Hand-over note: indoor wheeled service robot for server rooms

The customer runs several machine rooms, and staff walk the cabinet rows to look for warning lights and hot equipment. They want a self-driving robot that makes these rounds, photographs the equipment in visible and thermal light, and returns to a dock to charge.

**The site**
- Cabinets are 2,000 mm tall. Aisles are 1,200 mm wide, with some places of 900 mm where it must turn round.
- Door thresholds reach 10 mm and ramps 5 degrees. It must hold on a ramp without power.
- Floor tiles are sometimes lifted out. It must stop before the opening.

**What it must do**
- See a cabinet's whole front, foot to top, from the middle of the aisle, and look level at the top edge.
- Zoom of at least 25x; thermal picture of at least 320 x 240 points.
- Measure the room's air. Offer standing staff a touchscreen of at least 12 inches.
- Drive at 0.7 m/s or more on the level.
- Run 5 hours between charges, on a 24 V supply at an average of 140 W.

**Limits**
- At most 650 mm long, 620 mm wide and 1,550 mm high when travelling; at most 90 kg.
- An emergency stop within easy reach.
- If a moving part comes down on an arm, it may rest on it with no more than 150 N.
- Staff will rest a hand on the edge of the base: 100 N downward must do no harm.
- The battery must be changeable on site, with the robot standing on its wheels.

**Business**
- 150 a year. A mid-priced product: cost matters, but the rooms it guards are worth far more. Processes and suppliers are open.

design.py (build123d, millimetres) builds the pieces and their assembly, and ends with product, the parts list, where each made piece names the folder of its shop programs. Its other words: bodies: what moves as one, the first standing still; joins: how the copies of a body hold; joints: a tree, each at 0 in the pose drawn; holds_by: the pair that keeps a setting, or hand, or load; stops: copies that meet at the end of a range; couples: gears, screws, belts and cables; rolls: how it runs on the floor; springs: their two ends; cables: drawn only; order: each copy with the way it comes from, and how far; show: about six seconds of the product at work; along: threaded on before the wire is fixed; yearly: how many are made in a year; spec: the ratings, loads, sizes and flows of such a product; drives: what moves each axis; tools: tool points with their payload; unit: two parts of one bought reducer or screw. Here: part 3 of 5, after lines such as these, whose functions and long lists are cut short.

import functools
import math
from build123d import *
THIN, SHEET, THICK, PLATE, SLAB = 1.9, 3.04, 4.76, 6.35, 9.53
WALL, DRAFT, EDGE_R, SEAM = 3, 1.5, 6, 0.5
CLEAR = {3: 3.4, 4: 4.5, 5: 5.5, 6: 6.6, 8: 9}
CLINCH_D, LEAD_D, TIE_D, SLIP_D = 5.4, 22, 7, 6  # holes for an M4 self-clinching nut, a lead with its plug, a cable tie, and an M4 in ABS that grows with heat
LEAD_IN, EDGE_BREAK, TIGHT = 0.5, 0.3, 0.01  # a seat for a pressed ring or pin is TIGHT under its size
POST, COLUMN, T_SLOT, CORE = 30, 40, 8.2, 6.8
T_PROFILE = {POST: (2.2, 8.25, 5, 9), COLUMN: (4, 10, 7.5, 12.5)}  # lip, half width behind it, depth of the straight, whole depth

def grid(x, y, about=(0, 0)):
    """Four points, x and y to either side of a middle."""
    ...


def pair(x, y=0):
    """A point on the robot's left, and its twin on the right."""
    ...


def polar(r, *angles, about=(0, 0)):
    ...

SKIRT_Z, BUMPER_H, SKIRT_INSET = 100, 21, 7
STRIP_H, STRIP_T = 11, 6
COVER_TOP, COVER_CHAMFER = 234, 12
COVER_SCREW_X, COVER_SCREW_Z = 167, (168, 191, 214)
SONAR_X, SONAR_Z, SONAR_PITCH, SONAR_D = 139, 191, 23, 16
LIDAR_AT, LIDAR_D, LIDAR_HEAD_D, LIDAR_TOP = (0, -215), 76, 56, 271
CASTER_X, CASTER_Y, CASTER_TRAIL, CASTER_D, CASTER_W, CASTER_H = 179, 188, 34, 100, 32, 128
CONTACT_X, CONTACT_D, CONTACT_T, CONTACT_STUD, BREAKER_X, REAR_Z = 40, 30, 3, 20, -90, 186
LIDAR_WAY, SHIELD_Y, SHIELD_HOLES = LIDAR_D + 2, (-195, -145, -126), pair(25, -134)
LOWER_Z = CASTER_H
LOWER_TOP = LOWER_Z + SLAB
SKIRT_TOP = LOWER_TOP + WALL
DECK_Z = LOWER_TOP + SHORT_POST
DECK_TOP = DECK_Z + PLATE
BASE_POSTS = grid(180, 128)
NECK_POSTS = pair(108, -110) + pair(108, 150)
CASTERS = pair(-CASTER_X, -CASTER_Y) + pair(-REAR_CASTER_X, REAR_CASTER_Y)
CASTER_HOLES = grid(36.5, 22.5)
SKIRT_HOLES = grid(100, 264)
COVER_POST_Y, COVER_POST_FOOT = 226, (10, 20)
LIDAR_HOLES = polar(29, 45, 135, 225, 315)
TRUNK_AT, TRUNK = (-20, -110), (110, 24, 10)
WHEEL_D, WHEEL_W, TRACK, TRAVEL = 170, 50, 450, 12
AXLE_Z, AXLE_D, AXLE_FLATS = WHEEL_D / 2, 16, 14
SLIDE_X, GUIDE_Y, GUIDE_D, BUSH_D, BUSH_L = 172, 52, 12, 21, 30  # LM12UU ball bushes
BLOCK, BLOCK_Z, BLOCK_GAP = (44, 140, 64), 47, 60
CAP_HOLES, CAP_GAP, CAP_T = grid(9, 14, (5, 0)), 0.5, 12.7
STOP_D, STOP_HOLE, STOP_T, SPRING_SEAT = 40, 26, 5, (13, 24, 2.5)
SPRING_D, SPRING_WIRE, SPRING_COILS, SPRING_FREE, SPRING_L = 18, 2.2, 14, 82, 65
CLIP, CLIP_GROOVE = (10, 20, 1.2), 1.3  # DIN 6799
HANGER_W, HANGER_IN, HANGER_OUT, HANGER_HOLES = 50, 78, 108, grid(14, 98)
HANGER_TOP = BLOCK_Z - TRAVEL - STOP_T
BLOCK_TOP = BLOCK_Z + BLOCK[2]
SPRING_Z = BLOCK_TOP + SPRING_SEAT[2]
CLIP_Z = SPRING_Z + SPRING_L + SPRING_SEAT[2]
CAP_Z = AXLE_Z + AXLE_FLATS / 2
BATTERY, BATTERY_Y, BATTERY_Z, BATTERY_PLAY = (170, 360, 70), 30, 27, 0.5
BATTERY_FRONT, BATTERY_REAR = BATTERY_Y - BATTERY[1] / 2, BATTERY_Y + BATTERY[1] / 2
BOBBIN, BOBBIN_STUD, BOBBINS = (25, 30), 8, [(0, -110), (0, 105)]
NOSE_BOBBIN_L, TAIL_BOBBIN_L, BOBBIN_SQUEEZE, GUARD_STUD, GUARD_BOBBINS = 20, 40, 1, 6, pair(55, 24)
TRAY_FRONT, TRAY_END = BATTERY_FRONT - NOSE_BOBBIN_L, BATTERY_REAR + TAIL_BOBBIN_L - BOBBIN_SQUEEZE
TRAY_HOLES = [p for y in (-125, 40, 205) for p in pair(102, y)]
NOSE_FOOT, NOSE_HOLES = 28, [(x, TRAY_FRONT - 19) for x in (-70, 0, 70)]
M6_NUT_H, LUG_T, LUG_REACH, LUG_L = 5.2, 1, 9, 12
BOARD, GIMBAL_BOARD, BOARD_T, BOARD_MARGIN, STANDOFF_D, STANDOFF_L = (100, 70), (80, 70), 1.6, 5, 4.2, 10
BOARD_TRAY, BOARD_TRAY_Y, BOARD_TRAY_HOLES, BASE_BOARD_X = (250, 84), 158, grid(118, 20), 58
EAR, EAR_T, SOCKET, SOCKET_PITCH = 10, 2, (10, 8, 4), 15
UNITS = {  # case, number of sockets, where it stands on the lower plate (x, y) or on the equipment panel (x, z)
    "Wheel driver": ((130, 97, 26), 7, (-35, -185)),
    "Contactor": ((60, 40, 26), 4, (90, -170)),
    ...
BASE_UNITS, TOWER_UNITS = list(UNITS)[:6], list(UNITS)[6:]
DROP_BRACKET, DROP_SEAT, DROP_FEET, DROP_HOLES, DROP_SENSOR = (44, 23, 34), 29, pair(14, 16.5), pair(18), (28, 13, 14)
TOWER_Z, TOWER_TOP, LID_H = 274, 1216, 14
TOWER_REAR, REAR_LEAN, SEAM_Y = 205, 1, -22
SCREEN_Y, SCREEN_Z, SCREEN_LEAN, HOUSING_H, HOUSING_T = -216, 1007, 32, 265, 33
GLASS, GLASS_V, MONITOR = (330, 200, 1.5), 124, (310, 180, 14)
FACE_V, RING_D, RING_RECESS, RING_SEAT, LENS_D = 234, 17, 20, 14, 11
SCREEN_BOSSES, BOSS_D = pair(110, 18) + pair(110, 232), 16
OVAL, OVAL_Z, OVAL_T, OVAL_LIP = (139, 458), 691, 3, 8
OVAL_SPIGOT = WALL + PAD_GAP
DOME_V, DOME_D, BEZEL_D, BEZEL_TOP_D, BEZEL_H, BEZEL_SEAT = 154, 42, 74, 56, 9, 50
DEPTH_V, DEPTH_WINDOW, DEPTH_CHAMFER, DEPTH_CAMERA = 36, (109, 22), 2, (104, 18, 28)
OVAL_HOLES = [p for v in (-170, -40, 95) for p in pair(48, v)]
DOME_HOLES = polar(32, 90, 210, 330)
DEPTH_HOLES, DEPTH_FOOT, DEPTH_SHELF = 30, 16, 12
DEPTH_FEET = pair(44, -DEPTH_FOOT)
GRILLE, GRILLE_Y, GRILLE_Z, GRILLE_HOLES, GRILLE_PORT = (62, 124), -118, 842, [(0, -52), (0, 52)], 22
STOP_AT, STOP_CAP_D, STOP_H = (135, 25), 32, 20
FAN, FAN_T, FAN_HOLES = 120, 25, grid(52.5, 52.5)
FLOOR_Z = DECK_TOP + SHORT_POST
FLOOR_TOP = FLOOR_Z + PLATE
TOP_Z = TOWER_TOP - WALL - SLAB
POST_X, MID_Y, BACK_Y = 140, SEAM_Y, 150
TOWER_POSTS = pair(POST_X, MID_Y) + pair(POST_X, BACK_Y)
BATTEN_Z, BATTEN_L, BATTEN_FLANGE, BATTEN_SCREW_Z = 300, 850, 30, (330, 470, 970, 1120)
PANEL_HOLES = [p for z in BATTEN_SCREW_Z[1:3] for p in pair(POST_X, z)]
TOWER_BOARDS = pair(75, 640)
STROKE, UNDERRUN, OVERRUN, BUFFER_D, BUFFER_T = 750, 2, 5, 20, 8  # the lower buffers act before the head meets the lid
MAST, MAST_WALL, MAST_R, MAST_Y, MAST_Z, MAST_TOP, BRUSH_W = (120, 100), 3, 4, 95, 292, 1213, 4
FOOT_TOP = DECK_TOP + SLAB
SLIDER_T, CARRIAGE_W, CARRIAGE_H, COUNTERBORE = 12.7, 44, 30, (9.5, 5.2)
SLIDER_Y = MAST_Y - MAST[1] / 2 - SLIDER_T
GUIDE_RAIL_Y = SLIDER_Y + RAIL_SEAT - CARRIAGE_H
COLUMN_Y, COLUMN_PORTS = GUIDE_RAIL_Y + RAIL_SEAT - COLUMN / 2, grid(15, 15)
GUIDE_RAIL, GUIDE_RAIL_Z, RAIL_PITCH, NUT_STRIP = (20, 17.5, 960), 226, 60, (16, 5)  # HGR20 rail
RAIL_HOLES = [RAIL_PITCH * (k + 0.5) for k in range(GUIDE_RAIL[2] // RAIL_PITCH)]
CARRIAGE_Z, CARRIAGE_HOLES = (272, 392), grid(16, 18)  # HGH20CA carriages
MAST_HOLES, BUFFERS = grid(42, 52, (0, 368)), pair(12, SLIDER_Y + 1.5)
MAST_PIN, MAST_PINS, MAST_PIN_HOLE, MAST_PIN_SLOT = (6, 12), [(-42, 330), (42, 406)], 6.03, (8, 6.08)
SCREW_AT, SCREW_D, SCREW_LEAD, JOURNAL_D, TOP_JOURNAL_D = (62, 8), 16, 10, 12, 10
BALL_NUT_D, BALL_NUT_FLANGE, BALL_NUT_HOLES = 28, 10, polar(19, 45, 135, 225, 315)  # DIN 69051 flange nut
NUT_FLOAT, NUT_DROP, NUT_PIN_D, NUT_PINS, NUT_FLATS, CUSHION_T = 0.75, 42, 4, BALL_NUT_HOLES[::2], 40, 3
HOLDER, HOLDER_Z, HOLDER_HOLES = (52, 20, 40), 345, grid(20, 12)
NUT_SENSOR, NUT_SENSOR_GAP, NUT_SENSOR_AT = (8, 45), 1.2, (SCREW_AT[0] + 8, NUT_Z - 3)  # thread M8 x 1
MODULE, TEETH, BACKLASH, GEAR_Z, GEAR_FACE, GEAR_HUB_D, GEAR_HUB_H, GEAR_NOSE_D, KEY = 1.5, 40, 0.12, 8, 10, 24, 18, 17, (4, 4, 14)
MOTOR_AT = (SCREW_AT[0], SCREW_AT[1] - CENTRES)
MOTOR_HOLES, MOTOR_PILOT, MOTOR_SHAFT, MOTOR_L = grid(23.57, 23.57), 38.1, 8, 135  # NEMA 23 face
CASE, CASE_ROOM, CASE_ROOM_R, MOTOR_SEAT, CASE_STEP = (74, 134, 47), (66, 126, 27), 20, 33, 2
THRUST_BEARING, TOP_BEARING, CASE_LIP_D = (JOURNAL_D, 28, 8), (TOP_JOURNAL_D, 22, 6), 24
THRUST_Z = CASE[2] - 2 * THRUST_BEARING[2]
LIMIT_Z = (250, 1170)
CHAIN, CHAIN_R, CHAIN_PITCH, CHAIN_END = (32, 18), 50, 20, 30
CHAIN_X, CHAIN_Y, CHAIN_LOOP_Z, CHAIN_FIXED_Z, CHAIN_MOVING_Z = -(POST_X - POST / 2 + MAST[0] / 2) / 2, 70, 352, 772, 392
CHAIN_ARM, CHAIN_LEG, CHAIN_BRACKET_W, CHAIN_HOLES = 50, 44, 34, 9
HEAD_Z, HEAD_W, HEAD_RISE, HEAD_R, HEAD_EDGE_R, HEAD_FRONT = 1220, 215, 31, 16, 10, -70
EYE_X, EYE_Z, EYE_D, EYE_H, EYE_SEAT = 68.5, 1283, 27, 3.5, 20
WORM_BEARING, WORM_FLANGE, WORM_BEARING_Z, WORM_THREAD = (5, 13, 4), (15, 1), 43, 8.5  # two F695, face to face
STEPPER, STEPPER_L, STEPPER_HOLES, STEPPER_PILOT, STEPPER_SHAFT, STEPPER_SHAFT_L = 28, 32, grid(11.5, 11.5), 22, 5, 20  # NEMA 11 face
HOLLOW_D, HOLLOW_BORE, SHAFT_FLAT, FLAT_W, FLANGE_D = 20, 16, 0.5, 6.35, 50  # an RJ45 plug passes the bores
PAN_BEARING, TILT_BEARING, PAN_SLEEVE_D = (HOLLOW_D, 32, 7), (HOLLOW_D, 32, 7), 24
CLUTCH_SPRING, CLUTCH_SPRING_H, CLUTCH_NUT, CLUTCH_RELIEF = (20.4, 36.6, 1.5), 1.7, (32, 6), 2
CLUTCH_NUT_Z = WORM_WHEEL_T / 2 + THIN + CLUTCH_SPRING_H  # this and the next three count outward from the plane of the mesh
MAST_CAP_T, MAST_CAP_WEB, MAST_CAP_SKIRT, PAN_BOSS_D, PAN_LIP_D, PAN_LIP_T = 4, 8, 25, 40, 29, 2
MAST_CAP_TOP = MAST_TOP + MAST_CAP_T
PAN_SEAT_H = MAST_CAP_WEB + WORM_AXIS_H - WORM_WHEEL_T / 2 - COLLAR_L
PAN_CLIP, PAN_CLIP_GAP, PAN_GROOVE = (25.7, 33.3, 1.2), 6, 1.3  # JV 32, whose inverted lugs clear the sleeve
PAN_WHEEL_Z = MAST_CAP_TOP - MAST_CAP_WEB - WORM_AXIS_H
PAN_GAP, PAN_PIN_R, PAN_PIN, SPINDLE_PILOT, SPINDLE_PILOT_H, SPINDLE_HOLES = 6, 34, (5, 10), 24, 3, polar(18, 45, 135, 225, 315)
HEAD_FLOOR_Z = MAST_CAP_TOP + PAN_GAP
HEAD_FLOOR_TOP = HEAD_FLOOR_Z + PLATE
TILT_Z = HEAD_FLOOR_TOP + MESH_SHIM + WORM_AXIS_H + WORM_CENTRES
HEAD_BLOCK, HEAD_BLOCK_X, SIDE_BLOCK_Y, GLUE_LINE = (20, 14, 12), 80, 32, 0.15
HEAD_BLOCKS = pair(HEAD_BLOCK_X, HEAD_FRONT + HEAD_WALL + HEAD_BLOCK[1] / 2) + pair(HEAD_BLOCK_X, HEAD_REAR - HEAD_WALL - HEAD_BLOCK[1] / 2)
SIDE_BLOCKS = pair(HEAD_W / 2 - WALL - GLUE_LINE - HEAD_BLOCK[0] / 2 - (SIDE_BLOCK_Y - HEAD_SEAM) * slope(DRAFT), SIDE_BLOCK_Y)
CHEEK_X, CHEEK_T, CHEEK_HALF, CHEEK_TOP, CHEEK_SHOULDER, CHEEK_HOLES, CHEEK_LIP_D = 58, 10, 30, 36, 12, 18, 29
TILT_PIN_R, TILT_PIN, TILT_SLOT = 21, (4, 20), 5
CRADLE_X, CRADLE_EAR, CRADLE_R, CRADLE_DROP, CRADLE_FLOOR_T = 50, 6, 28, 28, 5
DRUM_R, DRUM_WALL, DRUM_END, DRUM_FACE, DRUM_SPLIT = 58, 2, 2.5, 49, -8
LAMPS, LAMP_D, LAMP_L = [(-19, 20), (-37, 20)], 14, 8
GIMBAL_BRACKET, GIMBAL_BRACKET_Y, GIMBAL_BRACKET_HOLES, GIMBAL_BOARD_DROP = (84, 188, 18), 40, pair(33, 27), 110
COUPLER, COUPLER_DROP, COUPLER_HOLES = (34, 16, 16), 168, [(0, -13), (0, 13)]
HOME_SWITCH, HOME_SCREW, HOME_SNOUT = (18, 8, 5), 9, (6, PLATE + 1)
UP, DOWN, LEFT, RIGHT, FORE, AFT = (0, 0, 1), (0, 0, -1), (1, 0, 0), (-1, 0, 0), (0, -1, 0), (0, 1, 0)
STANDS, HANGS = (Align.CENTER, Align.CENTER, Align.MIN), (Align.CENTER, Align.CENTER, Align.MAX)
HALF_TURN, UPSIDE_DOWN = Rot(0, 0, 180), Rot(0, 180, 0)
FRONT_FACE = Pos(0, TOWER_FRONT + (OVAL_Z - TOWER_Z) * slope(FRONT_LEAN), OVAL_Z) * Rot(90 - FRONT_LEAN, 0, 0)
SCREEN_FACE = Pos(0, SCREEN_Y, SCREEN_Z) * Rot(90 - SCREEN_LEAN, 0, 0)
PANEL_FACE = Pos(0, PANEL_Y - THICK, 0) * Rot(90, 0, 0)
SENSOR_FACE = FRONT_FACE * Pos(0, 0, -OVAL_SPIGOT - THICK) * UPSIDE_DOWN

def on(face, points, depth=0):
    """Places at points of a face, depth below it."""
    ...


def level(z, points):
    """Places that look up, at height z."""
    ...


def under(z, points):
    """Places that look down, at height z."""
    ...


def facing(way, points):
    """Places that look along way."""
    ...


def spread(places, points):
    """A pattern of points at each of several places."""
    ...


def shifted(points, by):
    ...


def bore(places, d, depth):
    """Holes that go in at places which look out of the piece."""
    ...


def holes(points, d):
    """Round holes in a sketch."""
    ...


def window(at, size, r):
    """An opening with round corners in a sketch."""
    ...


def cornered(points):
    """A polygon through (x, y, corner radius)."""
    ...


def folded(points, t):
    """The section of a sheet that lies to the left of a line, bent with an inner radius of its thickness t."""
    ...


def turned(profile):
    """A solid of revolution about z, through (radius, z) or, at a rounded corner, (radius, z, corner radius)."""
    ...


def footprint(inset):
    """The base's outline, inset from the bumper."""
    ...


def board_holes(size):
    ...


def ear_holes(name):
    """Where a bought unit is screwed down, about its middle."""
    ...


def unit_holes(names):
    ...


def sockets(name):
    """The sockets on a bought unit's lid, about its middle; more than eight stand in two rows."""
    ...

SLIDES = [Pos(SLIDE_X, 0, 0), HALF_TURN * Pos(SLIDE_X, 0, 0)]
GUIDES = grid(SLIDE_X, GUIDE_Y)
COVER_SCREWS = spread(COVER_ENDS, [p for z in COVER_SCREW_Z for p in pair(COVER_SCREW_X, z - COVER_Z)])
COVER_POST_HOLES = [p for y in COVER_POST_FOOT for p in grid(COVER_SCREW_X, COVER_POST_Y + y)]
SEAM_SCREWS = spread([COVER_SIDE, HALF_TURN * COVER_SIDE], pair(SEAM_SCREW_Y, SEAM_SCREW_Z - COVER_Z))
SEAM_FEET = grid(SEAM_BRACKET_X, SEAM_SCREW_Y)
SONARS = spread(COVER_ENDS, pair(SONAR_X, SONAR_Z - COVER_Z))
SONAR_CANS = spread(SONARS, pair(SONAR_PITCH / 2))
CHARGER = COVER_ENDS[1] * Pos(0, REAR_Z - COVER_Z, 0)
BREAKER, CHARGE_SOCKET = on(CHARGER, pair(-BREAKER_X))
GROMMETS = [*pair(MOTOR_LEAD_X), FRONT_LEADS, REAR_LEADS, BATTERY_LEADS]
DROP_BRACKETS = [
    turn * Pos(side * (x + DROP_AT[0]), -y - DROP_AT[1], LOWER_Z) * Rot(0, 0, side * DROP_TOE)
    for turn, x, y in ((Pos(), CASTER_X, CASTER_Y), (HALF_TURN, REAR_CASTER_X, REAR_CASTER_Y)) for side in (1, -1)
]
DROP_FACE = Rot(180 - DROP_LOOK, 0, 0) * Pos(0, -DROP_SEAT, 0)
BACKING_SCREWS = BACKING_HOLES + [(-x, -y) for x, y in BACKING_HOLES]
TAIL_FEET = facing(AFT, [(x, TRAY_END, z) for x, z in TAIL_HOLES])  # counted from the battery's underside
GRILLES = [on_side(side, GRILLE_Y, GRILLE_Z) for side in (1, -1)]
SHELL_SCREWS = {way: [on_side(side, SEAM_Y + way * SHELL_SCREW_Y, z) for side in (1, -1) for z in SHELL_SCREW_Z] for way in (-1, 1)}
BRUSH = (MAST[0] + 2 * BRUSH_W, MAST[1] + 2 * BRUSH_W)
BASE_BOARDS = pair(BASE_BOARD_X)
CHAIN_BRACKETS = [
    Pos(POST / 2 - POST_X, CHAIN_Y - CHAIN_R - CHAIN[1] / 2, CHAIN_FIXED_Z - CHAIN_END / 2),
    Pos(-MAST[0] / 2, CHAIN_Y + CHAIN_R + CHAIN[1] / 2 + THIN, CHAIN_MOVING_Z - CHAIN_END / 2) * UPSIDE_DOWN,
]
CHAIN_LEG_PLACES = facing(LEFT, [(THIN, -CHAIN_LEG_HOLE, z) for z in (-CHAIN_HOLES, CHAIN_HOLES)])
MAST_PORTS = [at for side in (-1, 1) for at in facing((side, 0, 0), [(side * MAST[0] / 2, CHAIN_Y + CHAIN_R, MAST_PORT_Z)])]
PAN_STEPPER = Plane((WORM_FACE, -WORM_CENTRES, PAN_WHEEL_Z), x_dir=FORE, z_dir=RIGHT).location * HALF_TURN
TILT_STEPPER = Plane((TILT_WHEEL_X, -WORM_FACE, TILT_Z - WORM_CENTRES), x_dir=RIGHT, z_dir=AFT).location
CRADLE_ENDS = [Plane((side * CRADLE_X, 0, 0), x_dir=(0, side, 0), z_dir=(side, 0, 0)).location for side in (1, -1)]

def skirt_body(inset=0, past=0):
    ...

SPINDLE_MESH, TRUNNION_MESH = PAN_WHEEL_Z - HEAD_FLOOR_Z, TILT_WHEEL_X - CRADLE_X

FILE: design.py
def make_gimbal_bracket():
    """Hangs from the mast cap, with the gimbal board and the Ethernet coupler on its front."""
    width, drop, foot = GIMBAL_BRACKET
    y = GIMBAL_BRACKET_Y
    with BuildPart() as bracket:
        extrude(Plane.YZ * folded([(y, -drop), (y, 0), (y - foot, 0)], SHEET), amount=width / 2, both=True)
        bore(level(0, GIMBAL_BRACKET_HOLES), 3, SHEET)
        bore(facing(AFT, [(x, y, z - GIMBAL_BOARD_DROP) for x, z in board_holes(GIMBAL_BOARD)]), STANDOFF_D, SHEET)
        bore(facing(AFT, [(x, y, z - COUPLER_DROP) for x, z in COUPLER_HOLES]), 3, SHEET)
    return bracket.part


def make_head_block():
    with BuildPart() as block:
        Box(*HEAD_BLOCK, align=STANDS)
        bore(under(0, [(0, 0)]), 5, HEAD_BLOCK[2])
    return block.part


# ---------------------------------------------------------------- Boards


def bare_board(size):
    with BuildPart() as board:
        with BuildSketch():
            RectangleRounded(*size, 2)
            holes(board_holes(size), 3.2)
        extrude(amount=BOARD_T)
    return board.part


def make_power_board():
    return bare_board(BOARD)


def make_controller_board():
    return bare_board(BOARD)


def make_gimbal_board():
    return bare_board(GIMBAL_BOARD)


# ---------------------------------------------------------------- Standard parts

HEADS = {  # diameter, height, key
    "ISO4762": {2.5: (4.5, 2.5, 2), 3: (5.5, 3, 2.5), 4: (7, 4, 3), 5: (8.5, 5, 4), 6: (10, 6, 5), 8: (13, 8, 6)},
    "ISO7380": {3: (5.7, 1.65, 2), 4: (7.6, 2.2, 2.5), 5: (9.5, 2.75, 3), 6: (10.5, 3.3, 4), 8: (14, 4.4, 5)},
    "ISO7380-2": {3: (6.9, 1.65, 2), 4: (9.4, 2.2, 2.5)},
    "ISO10642": {m: (2.24 * m, 0, key) for m, key in ((3, 2), (5, 3), (6, 4), (8, 5))},
    "ISO4026": {3: (3, 0, 1.5), 4: (4, 0, 2)},
}
CAP_HEAD, BUTTON, FLANGED, COUNTERSUNK, GRUB = HEADS

@functools.cache
def screw(standard, m, length):
    d, h, key = HEADS[standard][m]
    r, point = d / 2, min(0.12 * m, 0.6)
    head = {
        CAP_HEAD: [(m / 2, 0), (r, 0), (r, 0.9 * h), (0.9 * r, h)],
        BUTTON: [(m / 2, 0), (r, 0), (r, 0.15 * h), (0.91 * r, 0.4 * h), (0.7 * r, 0.75 * h), (0.42 * r + 0.2, h)],
        FLANGED: [(m / 2, 0), (r, 0), (r, 0.3 * h), (0.8 * r, 0.35 * h), (0.6 * r, 0.75 * h), (0.34 * r + 0.2, h)],
        COUNTERSUNK: [(m / 2, m / 2 - r), (r, 0)],
        GRUB: [(r, 0)],
    }[standard]
    with BuildPart() as part:
        add(turned([(0, -length), (m / 2 - point, -length), (m / 2, point - length), *head, (0, h)]))
        with BuildSketch(Plane.XY.offset(h)):
            RegularPolygon(key / 2, 6, major_radius=False)
        extrude(amount=-(0.6 * h or 0.45 * m), mode=Mode.SUBTRACT)
    return part.part


def make_nut_pin():
    """A shoulder screw M3; its origin is on the shoulder."""
    r, length = NUT_PIN_D / 2, CUSHION_T + BALL_NUT_FLANGE + NUT_DROP
    with BuildPart() as pin:
        add(turned([(0, -6), (1.2, -6), (1.5, -5.7), (1.5, 0), (r, 0), (r, length), (4, length), (4, length + 3), (0, length + 3)]))
        with BuildSketch(Plane.XY.offset(length + 3)):
            RegularPolygon(1, 6, major_radius=False)
        extrude(amount=-2, mode=Mode.SUBTRACT)
    return pin.part


def tube(inside, outside, z0, z1):
    return turned([(inside / 2, z0), (outside / 2, z0), (outside / 2, z1), (inside / 2, z1)])


def nut(m, flats, height):
    with BuildPart() as part:
        with BuildSketch():
            RegularPolygon(flats / 2, 6, major_radius=False)
            holes([(0, 0)], m)
        extrude(amount=height)
    return part.part


def lock_nut(m, flats, height, overall):
    """A nut with a nylon ring."""
    with BuildPart() as part:
        add(nut(m, flats, height))
        add(tube(m, 0.9 * flats, height, overall))
    return part.part


def make_clinch_nut():
    return turned([(2, -0.9), (CLINCH_D / 2, -0.9), (CLINCH_D / 2, 0), (3.95, 0), (3.95, 2), (2, 2)])


def make_spring_clip():
    """An E-clip that is open toward +x."""
    groove, outside, thickness = CLIP
    with BuildPart() as clip:
        with BuildSketch():
            Circle(outside / 2)
            holes([(0, 0)], groove)
            Rectangle(outside, 0.85 * groove, align=(Align.MIN, Align.CENTER), mode=Mode.SUBTRACT)
        extrude(amount=thickness)
    return clip.part


def make_pan_circlip():
    """A ring for a bore, open toward +x."""
    inside, groove, thickness = PAN_CLIP
    with BuildPart() as clip:
        with BuildSketch():
            Circle(groove / 2)
            holes([(0, 0)], inside)
            Rectangle(groove, PAN_CLIP_GAP, align=(Align.MIN, Align.CENTER), mode=Mode.SUBTRACT)
        extrude(amount=thickness)
    return clip.part


def make_ring_lug():
    """An angled cable lug for an M6 stud."""
    with BuildPart() as lug:
        with BuildSketch():
            Circle(6)
            Rectangle(5, LUG_REACH, align=(Align.CENTER, Align.MIN))
            holes([(0, 0)], 6.4)
        extrude(amount=LUG_T)
        with Locations((0, LUG_REACH)):
            Cylinder(2.5, LUG_L, align=STANDS)
    return lug.part


def ring_nut(m, d, height):
    """A round nut with four slots for a hook spanner."""
    with BuildPart() as part:
        add(tube(m, d, 0, height))
        with PolarLocations(d / 2, 4):
            Box(3, 4, height, align=STANDS, mode=Mode.SUBTRACT)
    return part.part


def make_clutch_spring():
    """Three nested disc springs, as the nut holds them."""
    inside, outside, pack = CLUTCH_SPRING
    washer = CLUTCH_SPRING_H - CLUTCH_NUT_Z
    return turned([(inside / 2, -CLUTCH_NUT_Z), (outside / 2, washer - pack), (outside / 2, washer), (inside / 2, pack - CLUTCH_NUT_Z)])


def dowel(d, length):
    with BuildPart() as pin:
        Cylinder(d / 2, length, align=STANDS)
        chamfer(pin.edges().filter_by(GeomType.CIRCLE), d / 10)
    return pin.part


def inner_ring(d, outside, width):
    return tube(d, d + 0.32 * (outside - d), 0, width)


def outer_ring(d, outside, width):
    seal, land, rim = (d + 0.32 * (outside - d)) / 2 + 0.05, (outside - 0.3 * (outside - d)) / 2, outside / 2
    return turned([(seal, 0.3), (land, 0.3), (land, 0), (rim, 0), (rim, width), (land, width), (land, width - 0.3), (seal, width - 0.3)])


def ball_row(play=0):
    """The top bearing's balls, which carry its floating outer ring."""
    d, outside, width = TOP_BEARING
    return tube(d + 0.24 * (outside - d) - 2 * play, (d + outside) / 2, 0.35 * width - play, 0.65 * width + play)


def make_top_bearing_inner():
    with BuildPart() as ring:
        add(inner_ring(*TOP_BEARING))
        add(ball_row(0.05), mode=Mode.SUBTRACT)
    return ring.part


def make_top_bearing_outer():
    with BuildPart() as ring:
        add(outer_ring(*TOP_BEARING))
        add(ball_row())
    return ring.part


def slot_nut(size):
    """An M5 nut for a profile's slot, which runs along y; its origin is on the profile's face."""
    lip = T_PROFILE[size][0]
    half = [(3.9, -0.5), (3.9, -lip), (7.5, -lip), (7.5, -lip - 3), (5, -lip - 5.5)]
    with BuildPart() as part:
        extrude(Plane.XZ * cornered([(x, z, 0) for x, z in half + [(-x, z) for x, z in half[::-1]]]), amount=6, both=True)
        bore([Pos()], 5, lip + 6)
    return part.part


def grommet(hole, wall):
    r, lip = hole / 2, hole / 2 + 3
    return turned([(r - 2, 1.5), (r - 2, -wall - 1.5), (lip, -wall - 1.5), (lip, -wall), (r, -wall), (r, 0), (lip, 0), (lip, 1.5)])


def make_edge_trim():
    """Lines a cable window in a plate, whose top is at z = 0."""
    with BuildPart() as trim:
        for top, depth, grow, mode in ((1.5, PLATE + 3, 3, Mode.ADD), (0, PLATE, 3, Mode.SUBTRACT), (0, PLATE, 0, Mode.ADD), (1.5, PLATE + 3, -2, Mode.SUBTRACT)):
            with BuildSketch(Plane.XY.offset(top)):
                RectangleRounded(TRUNK[0] + 2 * grow, TRUNK[1] + 2 * grow, TRUNK[2] + grow)
            extrude(amount=-depth, mode=mode)
    return trim.part


def liner(z0, z1):
    """Keeps the cables off a hollow shaft that runs from z0 to z1."""
    return tube(HOLLOW_BORE - 1, HOLLOW_BORE - 0.05, z0 - 1, z1 + 1)


def make_buffer():
    with BuildPart() as buffer:
        Cone(BUFFER_D / 2 - 1.6, BUFFER_D / 2, BUFFER_T, align=HANGS)
    return buffer.part


def bobbin(length, stud):
    """A rubber buffer whose stud points along -z."""
    r = BOBBIN[0] / 2
    return turned([(0, -stud), (3, -stud), (3, 0), (r, 0), (r, length, 4), (0, length)])


def make_key():
    with BuildPart() as key:
        with BuildSketch(Plane.YZ):
            SlotOverall(KEY[2], KEY[0], rotation=90)
        extrude(amount=KEY[1])
    return key.part




def make_bumper():
    with BuildPart() as bumper:
        with BuildSketch(Plane.XY.offset(SKIRT_Z)):
            add(footprint(0))
        extrude(amount=BUMPER_H)
        fillet(bumper.edges().filter_by(Axis.Z, reverse=True), 4)
        add(skirt_body(0, 1), mode=Mode.SUBTRACT)
    return bumper.part


def make_light_strip():
    with BuildPart() as strip:
        with BuildSketch():
            add(footprint(SKIRT_INSET + 0.5))
            add(footprint(SKIRT_INSET + 0.5 + STRIP_T), mode=Mode.SUBTRACT)
        extrude(amount=STRIP_H)
    return strip.part


def make_caster_plate():
    with BuildPart() as plate:
        with BuildSketch():
            RectangleRounded(95, 70, 8)
            holes(CASTER_HOLES, CLEAR[6])
        extrude(amount=-4)
        add(turned([(0, -20), (11, -20), (11, -17.05), (7, -17.05), (7, -11), (31, -11), (31, -4), (0, -4)]))
    return plate.part


def make_caster_fork():
    axle, inside = (-CASTER_TRAIL, CASTER_D / 2 - CASTER_H), CASTER_W / 2 + 2
    leg = cornered([(22, -15, 0), (-24, -15, 0), (axle[0] - 14, axle[1] - 11, 10), (axle[0] + 9, axle[1] - 11, 10)])
    with BuildPart() as fork:
        add(tube(14.1, 64, -17, -11.05))
        for x in (inside, -inside - 3):
            extrude(Plane.YZ.offset(x) * leg, amount=3, dir=LEFT)
        with BuildSketch(Plane.YZ):
            with Locations(axle):
                Circle(4)
        extrude(amount=inside + 9, both=True)
        for x in (inside + 3, -inside - 8):
            with BuildSketch(Plane.YZ.offset(x)):
                with Locations(axle):
                    RegularPolygon(6.5, 6, major_radius=False)
            extrude(amount=5)
    return fork.part


def make_caster_wheel():
    with BuildPart() as wheel:
        Cylinder(CASTER_D / 2, CASTER_W)
        fillet(wheel.edges().filter_by(GeomType.CIRCLE), 6)
        for side in (1, -1):
            add(tube(24, CASTER_D - 24, *sorted((side * 9, side * CASTER_W))), mode=Mode.SUBTRACT)
        Cylinder(10, CASTER_W + 3.8)
        Hole(4.05)
    return wheel.part


# A hub motor's three parts have their origin in the wheel's middle, with z outward.


def make_hub_stator():
    shoulder = SLIDE_X + BLOCK[0] / 2 - TRACK / 2
    end = shoulder - BLOCK[0] - 2
    with BuildPart() as stator:
        add(turned([(0, end), (AXLE_D / 2, end), (AXLE_D / 2, shoulder), (11, shoulder), (11, -4), (34, -4), (34, -13), (54, -13), (54, 13), (34, 13), (34, 4), (11, 4), (11, 21), (0, 21)]))
        with Locations(*[(0, side * (AXLE_FLATS + 4) / 2, shoulder) for side in (1, -1)]):
            Box(AXLE_D, 4, shoulder - end, align=HANGS, mode=Mode.SUBTRACT)
    return stator.part


def make_hub_rotor():
    half = WHEEL_W / 2 - 1
    with BuildPart() as rotor:
        add(turned([(11.05, -half), (66, -half), (66, half), (0, half), (0, 21.05), (11.05, 21.05), (11.05, 15), (54.5, 15), (54.5, -15), (11.05, -15)]))
        bore(level(half, polar(58, *range(0, 360, 60))), 7, 3)
    return rotor.part


def make_tyre():
    with BuildPart() as tyre:
        Cylinder(WHEEL_D / 2, WHEEL_W)
        fillet(tyre.edges().filter_by(GeomType.CIRCLE), 10)
        Hole(66)
        for z in (-9, 6):
            add(tube(WHEEL_D - 4, WHEEL_D + 2, z, z + 3), mode=Mode.SUBTRACT)
    return tyre.part


BATTERY_SOCKETS = {name: Vector(x, BATTERY_REAR - 4, BATTERY[2] - 16) for name, x in (("main", -66), ("charge", -40), ("data", -14))}


def make_battery():
    """Its sockets and its handle are on the rear end."""
    with BuildPart() as battery:
        with Locations((0, BATTERY_Y, 0)):
            Box(*BATTERY, align=STANDS)
        fillet(battery.edges(), 5)
        with Locations(*BATTERY_SOCKETS.values()):
            Box(20, 4, 10, align=(Align.CENTER, Align.MIN, Align.CENTER), mode=Mode.SUBTRACT)
        with BuildSketch(Plane.XY.offset(BATTERY_SOCKETS["main"].Z)):
            with Locations((40, BATTERY_REAR)):
                RectangleRounded(76, 64, 14)
                RectangleRounded(62, 50, 7, mode=Mode.SUBTRACT)
        extrude(amount=4, both=True)
    return battery.part


def unit(name):
    """An electronic unit with two ears, a row of keyed sockets on its lid and, if it is large, cooling ribs."""
    (length, width, height), _, _ = UNITS[name]
    with BuildPart() as part:
        with BuildSketch():
            RectangleRounded(length + 2 * EAR, width, 3)
            holes(ear_holes(name), CLEAR[4])
        extrude(amount=EAR_T)
        with BuildSketch():
            RectangleRounded(length, width, 3)
        extrude(amount=height)
        with Locations(*level(height, sockets(name))):
            Box(*SOCKET, align=STANDS)
        if name.endswith(("driver", "Computer")):
            with Locations((0, SOCKET[1] + 2, height)):
                with GridLocations(8, 0, length // 8 - 1, 1):
                    Box(4, width - 2 * SOCKET[1] - 12, 5, align=HANGS, mode=Mode.SUBTRACT)
        if name == "Router":
            with Locations(*[Pos(x, width / 2, height / 2) * Rot(-90, 0, 0) for x, _ in pair(length / 2 - 10)]):
                Cone(5, 3.5, 110, align=STANDS)
    return part.part


def make_lidar():
    base, top = COVER_TOP + 3 - DECK_TOP - PLATE, LIDAR_TOP - DECK_TOP - PLATE
    r, head = LIDAR_D / 2, LIDAR_HEAD_D / 2
    with BuildPart() as lidar:
        add(turned([(0, 0), (r, 0), (r, base - 2), (r - 2, base), (head + 1, base), (head, top - 2), (head - 2, top), (0, top)]))
        bore(under(0, LIDAR_HOLES), 3, 8)
    return lidar.part


def make_sonar_can():
    return tube(SONAR_D - 3.5, SONAR_D, -11, 0.8)


def make_sonar_board():
    with BuildPart() as board:
        with Locations((0, 0, -11)):
            Box(SONAR_PITCH + SONAR_D + 2, 20, 4, align=HANGS)
        with Locations(*level(-11, pair(SONAR_PITCH / 2))):
            Cylinder(SONAR_D / 2 - 1.75, 10.5, align=STANDS)
    return board.part


def make_drop_sensor():
    with BuildPart() as sensor:
        with BuildSketch():
            SlotOverall(45, 10)
            holes(DROP_HOLES, CLEAR[3])
        extrude(amount=2)
        Box(*DROP_SENSOR, align=STANDS)
        bore(level(DROP_SENSOR[2], pair(8)), 8, 1)
    return sensor.part


def make_breaker():
    with BuildPart() as breaker:
        add(turned([(0, -36), (10, -36), (10, -14), (11, -14), (11, 0), (14, 0), (13, 2.5), (0, 2.5)]))
        extrude(Plane.YZ * cornered([(-8, 2, 0), (8, 2, 0), (8, 6, 0), (0, 3.5, 0), (-8, 3.5, 0)]), amount=6, both=True)
    return breaker.part


def panel_unit(height, face_d):
    """For a 22 mm hole, with a cap or a window of face_d."""
    return turned([(0, -30), (10, -30), (10, -14), (11, -14), (11, 0), (14, 0), (13, 2), (face_d / 2, 2), (face_d / 2, height - 1), (face_d / 2 - 1, height), (0, height)])


def make_stop_button():
    with BuildPart() as button:
        add(turned([(0, -45), (10, -45), (10, -14), (11, -14), (11, 0), (14.5, 0), (14.5, 4), (9, 4), (9, STOP_H - 9), (0, STOP_H - 9)]))
        with Locations((0, 0, STOP_H)):
            Cylinder(STOP_CAP_D / 2, 9, align=HANGS)
        fillet(button.edges().group_by(Axis.Z)[-1], 5)
    return button.part


def make_touchscreen():
    with BuildPart() as screen:
        with BuildSketch():
            RectangleRounded(GLASS[0], GLASS[1], 3.7)
        extrude(amount=-GLASS[2])
        with BuildSketch():
            RectangleRounded(MONITOR[0], MONITOR[1], 3.7)
        extrude(amount=-GLASS[2] - MONITOR[2])
    return screen.part


def make_face_camera():
    with BuildPart() as camera:
        add(turned([(0, -9), (LENS_D / 2 - 0.05, -9), (LENS_D / 2 - 0.05, 0.5), (3, 0.5), (2, -0.5), (0, 0)]))
        with Locations((0, 0, -9)):
            Box(32, 14, 4, align=HANGS)
    return camera.part


DOME_Z, DOME_FLANGE, DOME_BACK = OVAL_SPIGOT + THICK + OVAL_T + BEZEL_H - 4, 4, 32


def make_dome_camera():
    with BuildPart() as camera:
        add(turned([(0, -DOME_BACK), (23, -DOME_BACK), (25, -DOME_FLANGE), (37, -DOME_FLANGE), (37, 0), (DOME_D / 2, 0), (DOME_D / 2, DOME_Z), (0, DOME_Z)]))
        with Locations((0, 0, DOME_Z)):
            Sphere(DOME_D / 2 - 5)
            Cylinder(6, DOME_D / 2 - 3.5, align=STANDS)
        bore(level(0, DOME_HOLES), CLEAR[3], DOME_FLANGE)
    return camera.part


def make_dome():
    with BuildPart() as dome:
        Sphere(DOME_D / 2)
        Sphere(DOME_D / 2 - 1.5, mode=Mode.SUBTRACT)
        split(bisect_by=Plane.XY, keep=Keep.TOP)
    return dome.part


DEPTH_NOSE = 1 + OVAL_SPIGOT + THICK


def make_depth_camera():
    """Its origin is on the back of the sensor plate; it looks along -z."""
    width, height, depth = DEPTH_CAMERA
    with BuildPart() as camera:
        with BuildSketch(Plane.XY.offset(-DEPTH_NOSE)):
            RectangleRounded(width, height, 3)
        extrude(amount=depth)
        bore(under(-DEPTH_NOSE, [*pair(25), (0, 0)]), 9, 1.5)
        bore(facing(FORE, [(x, -height / 2, z) for x, z in pair(DEPTH_HOLES, DEPTH_SHELF)]), 3, 6)
    return camera.part


def behind_grille(depth, mouth):
    """A speaker or air sensor on a flange with two M3 threads; its mouth looks along -z."""
    with BuildPart() as part:
        with BuildSketch():
            SlotOverall(GRILLE[1] - 8, 44, rotation=90)
            holes(GRILLE_HOLES, 3)
        extrude(amount=4)
        with BuildSketch():
            SlotOverall(90, 40, rotation=90)
        extrude(amount=depth)
        with BuildSketch():
            SlotOverall(82, 32, rotation=90)
        extrude(amount=mouth, mode=Mode.SUBTRACT)
    return part.part


def make_blower():
    """An axial fan that blows along -z."""
    with BuildPart() as fan:
        with BuildSketch():
            RectangleRounded(FAN, FAN, 6)
            holes([(0, 0)], FAN - 4)
            holes(FAN_HOLES, 4)
        extrude(amount=FAN_T)
        with PolarLocations(0, 2, angular_range=180):
            Box(FAN - 2, 4, 3, align=STANDS)
        Cylinder(21, FAN_T - 2, align=STANDS)
        with Locations(*[Rot(0, 0, 360 * k / 7) * Pos(37, 0, FAN_T / 2 + 1) * Rot(30, 0, 0) for k in range(7)]):
            Box(38, 22, 1.5)
    return fan.part


def rail_section(play=0):
    w, h = GUIDE_RAIL[0] / 2 + play, GUIDE_RAIL[1] + play
    half = [(w, 0), (w, 5), (w - 2.5, 7.5), (w - 2.5, 10.5), (w, 13), (w, h)]
    return cornered([(x, y, 0) for x, y in half + [(-x, y) for x, y in half[::-1]]])


def make_guide_rail():
    places = facing(AFT, [(0, GUIDE_RAIL[1], z) for z in RAIL_HOLES])
    with BuildPart() as rail:
        extrude(rail_section(), amount=GUIDE_RAIL[2])
        bore(places, 9.5, 8.5)
        bore(places, 6, GUIDE_RAIL[1])
    return rail.part


def make_carriage():
    with BuildPart() as carriage:
        with Locations((0, CARRIAGE_H, 0)):
            Box(CARRIAGE_W, 25.4, 50.5, align=(Align.CENTER, Align.MAX, Align.CENTER))
        with Locations((0, CARRIAGE_H - 0.5, 0)):
            Box(43, 24.9, 77.5, align=(Align.CENTER, Align.MAX, Align.CENTER))
        extrude(rail_section(0.05), amount=40, both=True, mode=Mode.SUBTRACT)
        bore(facing(AFT, [(x, CARRIAGE_H, z) for x, z in CARRIAGE_HOLES]), 5, 6)
    return carriage.part


KEY_AT = Pos(JOURNAL_D / 2 - 2.5, 0, GEAR_Z + 2 + KEY[2] / 2)


def make_ball_screw():
    """Ends machined by its maker. Its origin is on the lift's foot."""
    top, r, low, high = TOP_Z - FOOT_TOP, SCREW_D / 2, JOURNAL_D / 2, (TOP_JOURNAL_D + TIGHT) / 2
    profile = [(0, 1.5), (5, 1.5), (5, GEAR_Z + 0.5), (low, GEAR_Z + 0.5), (low, CASE[2]), (r, CASE[2]), (r, top - 3), (high + 1.5, top - 3)]
    with BuildPart() as shaft:
        add(turned(profile + [(high + 1.5, top), (high, top), (high, top + 6), (high - LEAD_IN, top + 6.5), (0, top + 6.5)]))
        with Locations(KEY_AT):
            add(make_key(), mode=Mode.SUBTRACT)
    return shaft.part


def make_ball_nut():
    with BuildPart() as part:
        with BuildSketch():
            Circle(24)
            Rectangle(48, NUT_FLATS, mode=Mode.INTERSECT)
            holes(BALL_NUT_HOLES + pair(19), CLEAR[5])
        extrude(amount=-BALL_NUT_FLANGE)
        Cylinder(BALL_NUT_D / 2 - 0.015, 47, align=STANDS)
        Hole(SCREW_D / 2 + 0.05)
    return part.part


def make_lift_motor():
    """Stands on its face; brake and encoder lie above the stator."""
    with BuildPart() as motor:
        with BuildSketch():
            RectangleRounded(57, 57, 4)
            holes(MOTOR_HOLES, 5.2)
        extrude(amount=5)
        with BuildSketch(Plane.XY.offset(5)):
            Rectangle(57, 57)
            for at in grid(29, 29):
                window(at, (22, 22), 5)
        extrude(amount=MOTOR_L - 55)
        Cylinder(25, MOTOR_L, align=STANDS)
        Cylinder(MOTOR_PILOT / 2, 1.6, align=HANGS)
        add(turned([(0, -2), (4.05, -2), (4.05, 12), (15.3, 12), (15.3, 68), (4.05, 68), (4.05, 120), (0, 120)]), mode=Mode.SUBTRACT)
    return motor.part


def make_lift_rotor():
    r = MOTOR_SHAFT / 2 - 0.01
    with BuildPart() as rotor:
        add(turned([(0, -24), (r - LEAD_IN, -24), (r, -23.5), (r, 12.05), (15, 12.05), (15, 67.95), (r, 67.95), (r, 119), (0, 119)]))
        with Locations((0, SHAFT_FLAT - MOTOR_SHAFT / 2, -4)):
            Box(MOTOR_SHAFT, 2, 20, align=(Align.CENTER, Align.MAX, Align.MAX), mode=Mode.SUBTRACT)
    return rotor.part


def make_limit_switch():
    """Keyed in the column's slot; its nose senses the side of a carriage."""
    with BuildPart() as switch:
        with Locations((2, 0, 0)):
            Box(28, 18, 8, align=STANDS)
        Box(T_SLOT - 0.2, 18, 0.4, align=HANGS)
        with Locations((-26, 0, 3.5)):
            Box(32, 18, 6, align=STANDS)
        bore(level(8, [(0, 0)]), CLEAR[5], 9)
    return switch.part


def make_nut_sensor():
    """Its face is at its origin, and looks along -z at the side of the ball nut's flange."""
    r, length = NUT_SENSOR[0] / 2, NUT_SENSOR[1]
    return turned([(0, 0), (r - LEAD_IN, 0), (r, LEAD_IN), (r, length - 5), (r - 1.5, length - 5), (r - 1.5, length), (0, length)])


CHAIN_THREADS = facing(FORE, [(x, -CHAIN_R - CHAIN[1] / 2, CHAIN_FIXED_Z - CHAIN_LOOP_Z - CHAIN_END / 2) for x, _ in pair(CHAIN_HOLES)])
CHAIN_END_THREADS = facing(AFT, [(x, CHAIN[1] / 2, 0) for x, _ in pair(CHAIN_HOLES)])


def make_drag_chain():
    """Its origin is the middle of its loop."""
    fixed, moving, width, height = CHAIN_FIXED_Z - CHAIN_LOOP_Z, CHAIN_MOVING_Z - CHAIN_END - CHAIN_LOOP_Z - 0.3, *CHAIN
    links = [Pos(0, -CHAIN_R, z) for z in range(CHAIN_PITCH // 2, fixed - CHAIN_END, CHAIN_PITCH)]
    links += [Rot(math.degrees((k + 0.5) * CHAIN_PITCH / CHAIN_R), 0, 0) * Pos(0, -CHAIN_R, 0) for k in range(round(math.pi * CHAIN_R / CHAIN_PITCH))]
    with BuildPart() as chain:
        for h, w, mode in ((height / 2, width / 2, Mode.ADD), (height / 2 - 4, width / 2 - 3, Mode.SUBTRACT)):
            out, inn = CHAIN_R + h, CHAIN_R - h
            with BuildSketch(Plane.YZ):
                with BuildLine():
                    Polyline((-out, 0), (-out, fixed), (-inn, fixed), (-inn, 0))
                    ThreePointArc((-inn, 0), (0, -inn), (inn, 0))
                    Polyline((inn, 0), (inn, moving), (out, moving), (out, 0))
                    ThreePointArc((out, 0), (0, -out), (-out, 0))
                make_face()
            extrude(amount=w, both=True, mode=mode)
        with Locations(*links):
            Box(width - 6, height + 4, CHAIN_PITCH / 2, mode=Mode.SUBTRACT)
        with Locations(*[at * Pos(x, 0, 0) for at in links for x in (-width / 2, width / 2)]):
            Box(2, height + 4, 1.5, mode=Mode.SUBTRACT)
        bore(CHAIN_THREADS, 4, 4)
    return chain.part


def make_chain_end():
    """The chain's moving end piece."""
    with BuildPart() as end:
        Box(*CHAIN, CHAIN_END)
        Box(CHAIN[0] - 6, CHAIN[1] - 8, CHAIN_END, mode=Mode.SUBTRACT)
        bore(CHAIN_END_THREADS, 4, 4)
    return end.part


def make_brush():
    with BuildPart() as brush:
        with BuildSketch():
            RectangleRounded(*BRUSH, MAST_R + BRUSH_W)
            window((0, 0), (MAST[0] + 0.8, MAST[1] + 0.8), MAST_R + 0.4)
        extrude(amount=WALL)
    return brush.part


def make_stepper():
    with BuildPart() as motor:
        Box(STEPPER, STEPPER, STEPPER_L, align=HANGS)
        chamfer(motor.edges().filter_by(Axis.Z), 1)
        Cylinder(STEPPER_PILOT / 2, 1.8, align=STANDS)
        bore(level(0, STEPPER_HOLES), 2.5, 4)
        add(turned([(0, -29), (2.55, -29), (2.55, -24), (7.2, -24), (7.2, -6), (2.55, -6), (2.55, 2), (0, 2)]), mode=Mode.SUBTRACT)
    return motor.part


def make_stepper_rotor():
    r = STEPPER_SHAFT / 2 - 0.01
    with BuildPart() as rotor:
        add(turned([(0, -28), (r, -28), (r, -23.95), (7, -23.95), (7, -6.05), (r, -6.05), (r, STEPPER_SHAFT_L), (0, STEPPER_SHAFT_L)]))
        with Locations((0, STEPPER_SHAFT / 2 - SHAFT_FLAT, 4)):
            Box(STEPPER_SHAFT, 2, STEPPER_SHAFT_L, align=(Align.CENTER, Align.MIN, Align.MIN), mode=Mode.SUBTRACT)
    return rotor.part


def make_worm_bearing_outer():
    """Its flange is at the top."""
    width = WORM_BEARING[2]
    with BuildPart() as ring:
        add(outer_ring(*WORM_BEARING))
        add(tube(WORM_BEARING[1], WORM_FLANGE[0], width - WORM_FLANGE[1], width))
    return ring.part


def make_coupler():
    """An RJ45 socket looks along x to each side."""
    with BuildPart() as coupler:
        with BuildSketch():
            SlotOverall(34, 10, rotation=90)
            holes(COUPLER_HOLES, CLEAR[3])
        extrude(amount=EAR_T)
        Box(*COUPLER, align=STANDS)
        with Locations(*level(COUPLER[2] / 2, pair(COUPLER[0] / 2))):
            Box(24, 11.9, 8.3, mode=Mode.SUBTRACT)
    return coupler.part


def make_home_switch():
    """Its eye is at its origin, and looks along -z."""
    with BuildPart() as switch:
        with Locations((HOME_SCREW / 2, 0, 0)):
            Box(*HOME_SWITCH, align=STANDS)
        bore(level(HOME_SWITCH[2], [(HOME_SCREW, 0)]), CLEAR[3], HOME_SWITCH[2])
    return switch.part


def make_pan_switch():
    """A home switch whose snout reaches through the head's floor, to 1 mm above the fixed pin."""
    with BuildPart() as switch:
        add(make_home_switch())
        Cylinder(HOME_SNOUT[0] / 2, HOME_SNOUT[1], align=HANGS)
    return switch.part


def camera(size, threads, lens_d):
    """A block camera that stands on its threads and looks along +y."""
    with BuildPart() as part:
        Box(*size, align=STANDS)
        chamfer(part.edges().filter_by(Axis.Y), 2)
        bore(facing(AFT, [(0, size[1] / 2, size[2] / 2)]), lens_d - 4, 3)
        bore(under(0, threads), 3, 5)
    return part.part


def disc(d, thickness):
    with BuildPart() as part:
        Cylinder(d / 2, thickness, align=HANGS)
    return part.part


# ---------------------------------------------------------------- Where the copies stand

HEAD = Pos(0, MAST_Y, 0)
TILT_AXIS = HEAD * Pos(0, 0, TILT_Z)
LIFT = Pos(0, 0, FOOT_TOP)
SCREW_AXIS = LIFT * Pos(*SCREW_AT) * Rot(0, 0, -90)
MOTOR_GEAR = LIFT * Pos(*MOTOR_AT, GEAR_Z) * Rot(0, 0, -90 - 180 / TEETH)
SLIDER_FACE = Pos(0, SLIDER_Y + SLIDER_T, 0) * Rot(90, 0, 0)
BOARD_TRAY_AT = Pos(0, BOARD_TRAY_Y, LOWER_TOP)
GIMBAL_BACK = HEAD * Pos(0, GIMBAL_BRACKET_Y, MAST_CAP_TOP - MAST_CAP_WEB - GIMBAL_BOARD_DROP) * Rot(90, 0, 0)
COUPLER_AT = GIMBAL_BACK * Pos(0, GIMBAL_BOARD_DROP - COUPLER_DROP, SHEET)
BATTERY_AT = Pos(0, 0, BATTERY_Z)
DEPTH_BRACKET = SENSOR_FACE * Pos(0, DEPTH_V - DEPTH_CAMERA[1] / 2, 0)
CRADLE_FLOOR = TILT_AXIS * Pos(0, 0, -CRADLE_DROP)
POST_FACES = [Pos(0, MID_Y, 0) * turn * Pos(0, -POST / 2, 0) * Rot(90, 0, 0) for turn in (Pos(), HALF_TURN)]
BATTEN_ENDS = [p for z in (BATTEN_SCREW_Z[0], BATTEN_SCREW_Z[-1]) for p in pair(POST_X, z)]
HUBS = [at * Plane((TRACK / 2 - SLIDE_X, 0, AXLE_Z), x_dir=AFT, z_dir=LEFT).location for at in SLIDES]
STEPPERS = [HEAD * PAN_STEPPER, HEAD * TILT_STEPPER]
WORMS = [STEPPERS[0], STEPPERS[1] * Rot(0, 0, 90)]  # each with its wheel on +x
TRUNNIONS = [TILT_AXIS * at for at in CRADLE_ENDS]
CHEEKS = [at * Pos(0, 0, CHEEK_X - CRADLE_X) for at in TRUNNIONS]
WORM_WHEELS = [HEAD * Pos(0, 0, PAN_WHEEL_Z), TRUNNIONS[0] * Pos(0, 0, TRUNNION_MESH) * UPSIDE_DOWN]
SHEET_BACKS = on(BOARD_TRAY_AT, BASE_BOARDS) + on(PANEL_FACE, TOWER_BOARDS, THICK)
BASE_CONTROL, BASE_POWER, TOWER_CONTROL, TOWER_POWER, GIMBAL = [at * Pos(0, 0, STANDOFF_L) for at in (*SHEET_BACKS, GIMBAL_BACK)]
STANDOFFS = spread(SHEET_BACKS, board_holes(BOARD)) + on(GIMBAL_BACK, board_holes(GIMBAL_BOARD))
LIMITS = [Plane((-COLUMN / 2, COLUMN_Y, z), x_dir=FORE, z_dir=RIGHT).location for z in LIMIT_Z]
HOMES = [HEAD * Pos(0, PAN_PIN_R, HEAD_FLOOR_TOP), CHEEKS[0] * Pos(0, TILT_PIN_R, CHEEK_T) * Rot(0, 0, 90)]

BLOCKS = [HEAD * at for at in level(HEAD_FLOOR_TOP, HEAD_BLOCKS)] + [HEAD * at * Rot(0, 0, side * DRAFT) for side, at in zip((1, -1), level(HEAD_FLOOR_TOP, SIDE_BLOCKS))]
THRUST_PAIR = [LIFT * Pos(*SCREW_AT, THRUST_Z + k * THRUST_BEARING[2]) for k in (0, 1)]
PAN_PAIR = [HEAD * Pos(0, 0, z) for z in (MAST_CAP_TOP - PAN_BEARING[2], MAST_CAP_TOP - PAN_SEAT_H)]


def raised(places, by):
    return [at * Pos(0, 0, by) for at in places]


def flipped(places):
    return [at * UPSIDE_DOWN for at in places]


def on_drum(points):
    return [TILT_AXIS * at for at in facing(AFT, [(x, DRUM_FACE, z) for x, z in points])]


places = {
    **{name: level(LOWER_TOP, [UNITS[name][2]]) for name in BASE_UNITS},
    **{name: on(PANEL_FACE, [UNITS[name][2]]) for name in TOWER_UNITS},
    **{name: level(CASTER_H, CASTERS) for name in ("Caster plate", "Caster fork")},
    "Caster wheel": facing(LEFT, [(x, y - CASTER_TRAIL, CASTER_D / 2) for x, y in CASTERS]),
    "Short post": level(LOWER_TOP, BASE_POSTS) + level(DECK_TOP, NECK_POSTS),
    "Cover post": [turn * at for turn in (Pos(), HALF_TURN) for at in level(LOWER_TOP, pair(COVER_SCREW_X, -COVER_POST_Y))],
    "Seam bracket": [Pos(), HALF_TURN],
    "Clinch nut": flipped(raised(SEAM_SCREWS + SHELL_SCREWS[-1] + SHELL_SCREWS[1], -WALL - SHEET) + raised([BATTERY_AT * at for at in TAIL_FEET], -SHEET)),
    "Edge trim": level(DECK_TOP, [TRUNK_AT]) + level(FLOOR_TOP, [TRUNK_AT]),
    "Plate grommet": level(LOWER_TOP, GROMMETS),
    "Bumper backing": [Pos(0, 0, LOWER_Z) * turn for turn in (Pos(), HALF_TURN)],
    "Drop bracket": DROP_BRACKETS,
    "Drop sensor": [at * DROP_FACE for at in DROP_BRACKETS],
    "Sonar can": SONAR_CANS,
    "Sonar board": SONARS,
    "Contact": on(CHARGER, pair(CONTACT_X)),
    "Contact nut": flipped(on(CHARGER, pair(CONTACT_X), 2 * WALL)),
    "Ring lug": flipped(on(CHARGER, pair(CONTACT_X), 2 * WALL + M6_NUT_H)),
    "Lug nut": flipped(on(CHARGER, pair(CONTACT_X), 2 * WALL + M6_NUT_H + LUG_T)),
    "Panel nut": flipped(raised([Pos(*STOP_AT, TOWER_TOP), BREAKER, CHARGE_SOCKET, CHARGER * Pos(0, 0, -WALL)], -WALL)),
    "Bobbin": under(LOWER_Z, BOBBINS),
    "Nose bobbin": facing(AFT, [(x, TRAY_FRONT, BATTERY_Z + z) for x, z in GUARD_BOBBINS]),
    "Tail bobbin": facing(FORE, [(x, TRAY_END, BATTERY_Z + z) for x, z in GUARD_BOBBINS]),
    "Depth washer": on(DEPTH_BRACKET, DEPTH_FEET, -THIN),
    "Slide bracket": raised(SLIDES, HANGER_TOP),
    "Guide post": spread(raised(SLIDES, HANGER_TOP), [(0, -GUIDE_Y), (0, GUIDE_Y)]),
    "Wheel spring": spread(raised(SLIDES, SPRING_Z), [(0, -GUIDE_Y), (0, GUIDE_Y)]),
    "Spring seat": spread(raised(SLIDES, BLOCK_TOP) + raised(SLIDES, SPRING_Z + SPRING_L), [(0, -GUIDE_Y), (0, GUIDE_Y)]),
    "Spring clip": spread(raised(SLIDES, CLIP_Z), [(0, -GUIDE_Y), (0, GUIDE_Y)]),
    "Stop ring": spread(raised(SLIDES, HANGER_TOP) + raised(SLIDES, LOWER_Z - STOP_T), [(0, -GUIDE_Y), (0, GUIDE_Y)]),
    "Slide block": raised(SLIDES, BLOCK_Z),
    "Bush": spread([end for at in SLIDES for end in (at * Pos(0, 0, BLOCK_TOP), at * Pos(0, 0, BLOCK_Z) * UPSIDE_DOWN)], [(0, -GUIDE_Y), (0, GUIDE_Y)]),
    "Axle cap": raised(SLIDES, CAP_Z),
    **{name: HUBS for name in ("Hub stator", "Hub rotor", "Tyre")},
    "Standoff": STANDOFFS,
    "Power board": [BASE_POWER, TOWER_POWER],
    "Controller board": [BASE_CONTROL, TOWER_CONTROL],
    "Tower post": level(FLOOR_TOP, TOWER_POSTS),
    **{name: [Pos(0, SEAM_Y, 0), Pos(0, SEAM_Y, 0) * HALF_TURN] for name in ("Left batten", "Right batten")},
    "Slot nut": spread(POST_FACES, BATTEN_ENDS + PANEL_HOLES) + [Plane((CHAIN_BRACKETS[0] * at * Pos(0, 0, -THIN)).position, x_dir=AFT, z_dir=LEFT).location for at in CHAIN_LEG_PLACES],
    "Cable rail": on(PANEL_FACE, pair(POST_X)),
    "Column nut": LIMITS,
    "Limit switch": LIMITS,
    "Carriage": [Pos(0, GUIDE_RAIL_Y, z) for z in CARRIAGE_Z],
    "Buffer": under(FOOT_TOP, BUFFERS) + level(TOP_Z, BUFFERS),
    "Nut pin": under(HOLDER_Z, shifted(NUT_PINS, SCREW_AT)),
    "Nut sensor": facing(AFT, [(NUT_SENSOR_AT[0], SCREW_AT[1] + NUT_FLATS / 2 + NUT_SENSOR_GAP, NUT_SENSOR_AT[1])]),
    "Sensor nut": flipped(on(SLIDER_FACE, [NUT_SENSOR_AT])),
    "Mast grommet": MAST_PORTS,
    "Mast pin": flipped(on(SLIDER_FACE, MAST_PINS, MAST_WALL + 1 - MAST_PIN[1])),
    **{name: THRUST_PAIR for name in ("Thrust bearing inner", "Thrust bearing outer")},
    "Chain bracket": CHAIN_BRACKETS,
    "Chain bracket nut": flipped(raised([CHAIN_BRACKETS[1] * at for at in CHAIN_LEG_PLACES], -THIN - MAST_WALL)),
    "Grille": GRILLES,
    "Screen boss": flipped(on(SCREEN_FACE, SCREEN_BOSSES, HOUSING_T)),
    "Boss insert": flipped(on(SCREEN_FACE, SCREEN_BOSSES, HOUSING_T)),
    "Panel insert": flipped(on(FRONT_FACE, OVAL_HOLES, OVAL_SPIGOT)),
    **{name: PAN_PAIR for name in ("Pan bearing inner", "Pan bearing outer")},
    **{name: CHEEKS for name in ("Cheek", "Tilt bearing inner", "Tilt bearing outer")},
    **{name: STEPPERS for name in ("Stepper bracket", "Stepper")},
    **{name: WORMS for name in ("Stepper rotor", "Worm")},
    **{name: [at * turn for at in raised(WORMS, WORM_BEARING_Z) for turn in (UPSIDE_DOWN, Pos())] for name in ("Worm bearing inner", "Worm bearing outer")},
    "Worm nut": raised(WORMS, WORM_BEARING_Z + WORM_BEARING[2]),
    **{name: WORM_WHEELS for name in ("Worm wheel", "Clutch collar", "Clutch washer", "Clutch spring")},
    "Clutch nut": flipped(raised(WORM_WHEELS, -CLUTCH_NUT_Z)),
    "Pan pin": [HEAD * Pos(0, PAN_PIN_R, MAST_CAP_TOP + 4 - PAN_PIN[1]), HEAD * Pos(0, -PAN_PIN_R, HEAD_FLOOR_Z - 4)],
    "Lamp": on_drum(LAMPS),
    "Head block": BLOCKS,
    "Block insert": flipped(BLOCKS),
    "Eye": facing(FORE, [(x, MAST_Y + HEAD_FRONT, z) for x, z in pair(EYE_X, EYE_Z)]),
}

screws = {  # standard, thread, length, places
    "Caster screw": (CAP_HEAD, 6, 12, under(LOWER_Z - 4, [p for at in CASTERS for p in shifted(CASTER_HOLES, at)])),
    "Skirt screw": (FLANGED, 4, 10, level(SKIRT_TOP, SKIRT_HOLES)),
    "Chassis screw": (BUTTON, 8, 25, under(LOWER_Z, BASE_POSTS)),
    "Post screw": (BUTTON, 8, 20, under(DECK_Z, NECK_POSTS) + level(DECK_TOP, BASE_POSTS) + under(FLOOR_Z, TOWER_POSTS) + level(FLOOR_TOP, NECK_POSTS)),
    "Cover post screw": (CAP_HEAD, 5, 20, under(LOWER_Z, COVER_POST_HOLES)),
    "Cover screw": (FLANGED, 4, 10, COVER_SCREWS),
    "Seam screw": (FLANGED, 4, 8, SEAM_SCREWS),
    "Seam bracket screw": (BUTTON, 4, 8, level(DECK_TOP + SHEET, SEAM_FEET)),
    "Shield screw": (BUTTON, 4, 8, under(FLOOR_Z - THIN, SHIELD_HOLES)),
    "Backing screw": (CAP_HEAD, 5, 10, under(LOWER_Z - SHEET, BACKING_SCREWS)),
    "Drop bracket screw": (BUTTON, 4, 8, flipped(spread(raised(DROP_BRACKETS, -THIN), DROP_FEET))),
    "Drop sensor screw": (CAP_HEAD, 3, 5, spread(raised(places["Drop sensor"], 2), DROP_HOLES)),
    "Base unit screw": (BUTTON, 4, 8, level(LOWER_TOP + EAR_T, unit_holes(BASE_UNITS)) + on(BOARD_TRAY_AT, BOARD_TRAY_HOLES, -THIN)),
    "Board screw": (BUTTON, 3, 6, raised(STANDOFFS, STANDOFF_L + BOARD_T)),
    "Lidar screw": (CAP_HEAD, 3, 20, under(DECK_Z, shifted(LIDAR_HOLES, LIDAR_AT))),
    "Slide bracket screw": (CAP_HEAD, 6, 12, flipped(spread(raised(SLIDES, LOWER_Z - SHEET), HANGER_HOLES))),
    "Guide screw": (BUTTON, 6, 16, flipped(raised(places["Guide post"], -SHEET)) + level(DECK_TOP, GUIDES)),
    "Axle screw": (CAP_HEAD, 6, 25, spread(raised(SLIDES, CAP_Z + CAP_T), CAP_HOLES)),
    "Tray screw": (CAP_HEAD, 5, 12, under(LOWER_Z - SHEET, TRAY_HOLES + NOSE_HOLES)),
    "Tail screw": (BUTTON, 4, 10, raised([BATTERY_AT * at for at in TAIL_FEET], SHEET)),
    "Batten screw": (BUTTON, 5, 10, on(POST_FACES[0], BATTEN_ENDS, -SHEET) + on(POST_FACES[1], BATTEN_ENDS + PANEL_HOLES, -SHEET)),
    "Panel screw": (BUTTON, 5, 16, on(PANEL_FACE, PANEL_HOLES, -THIN)),
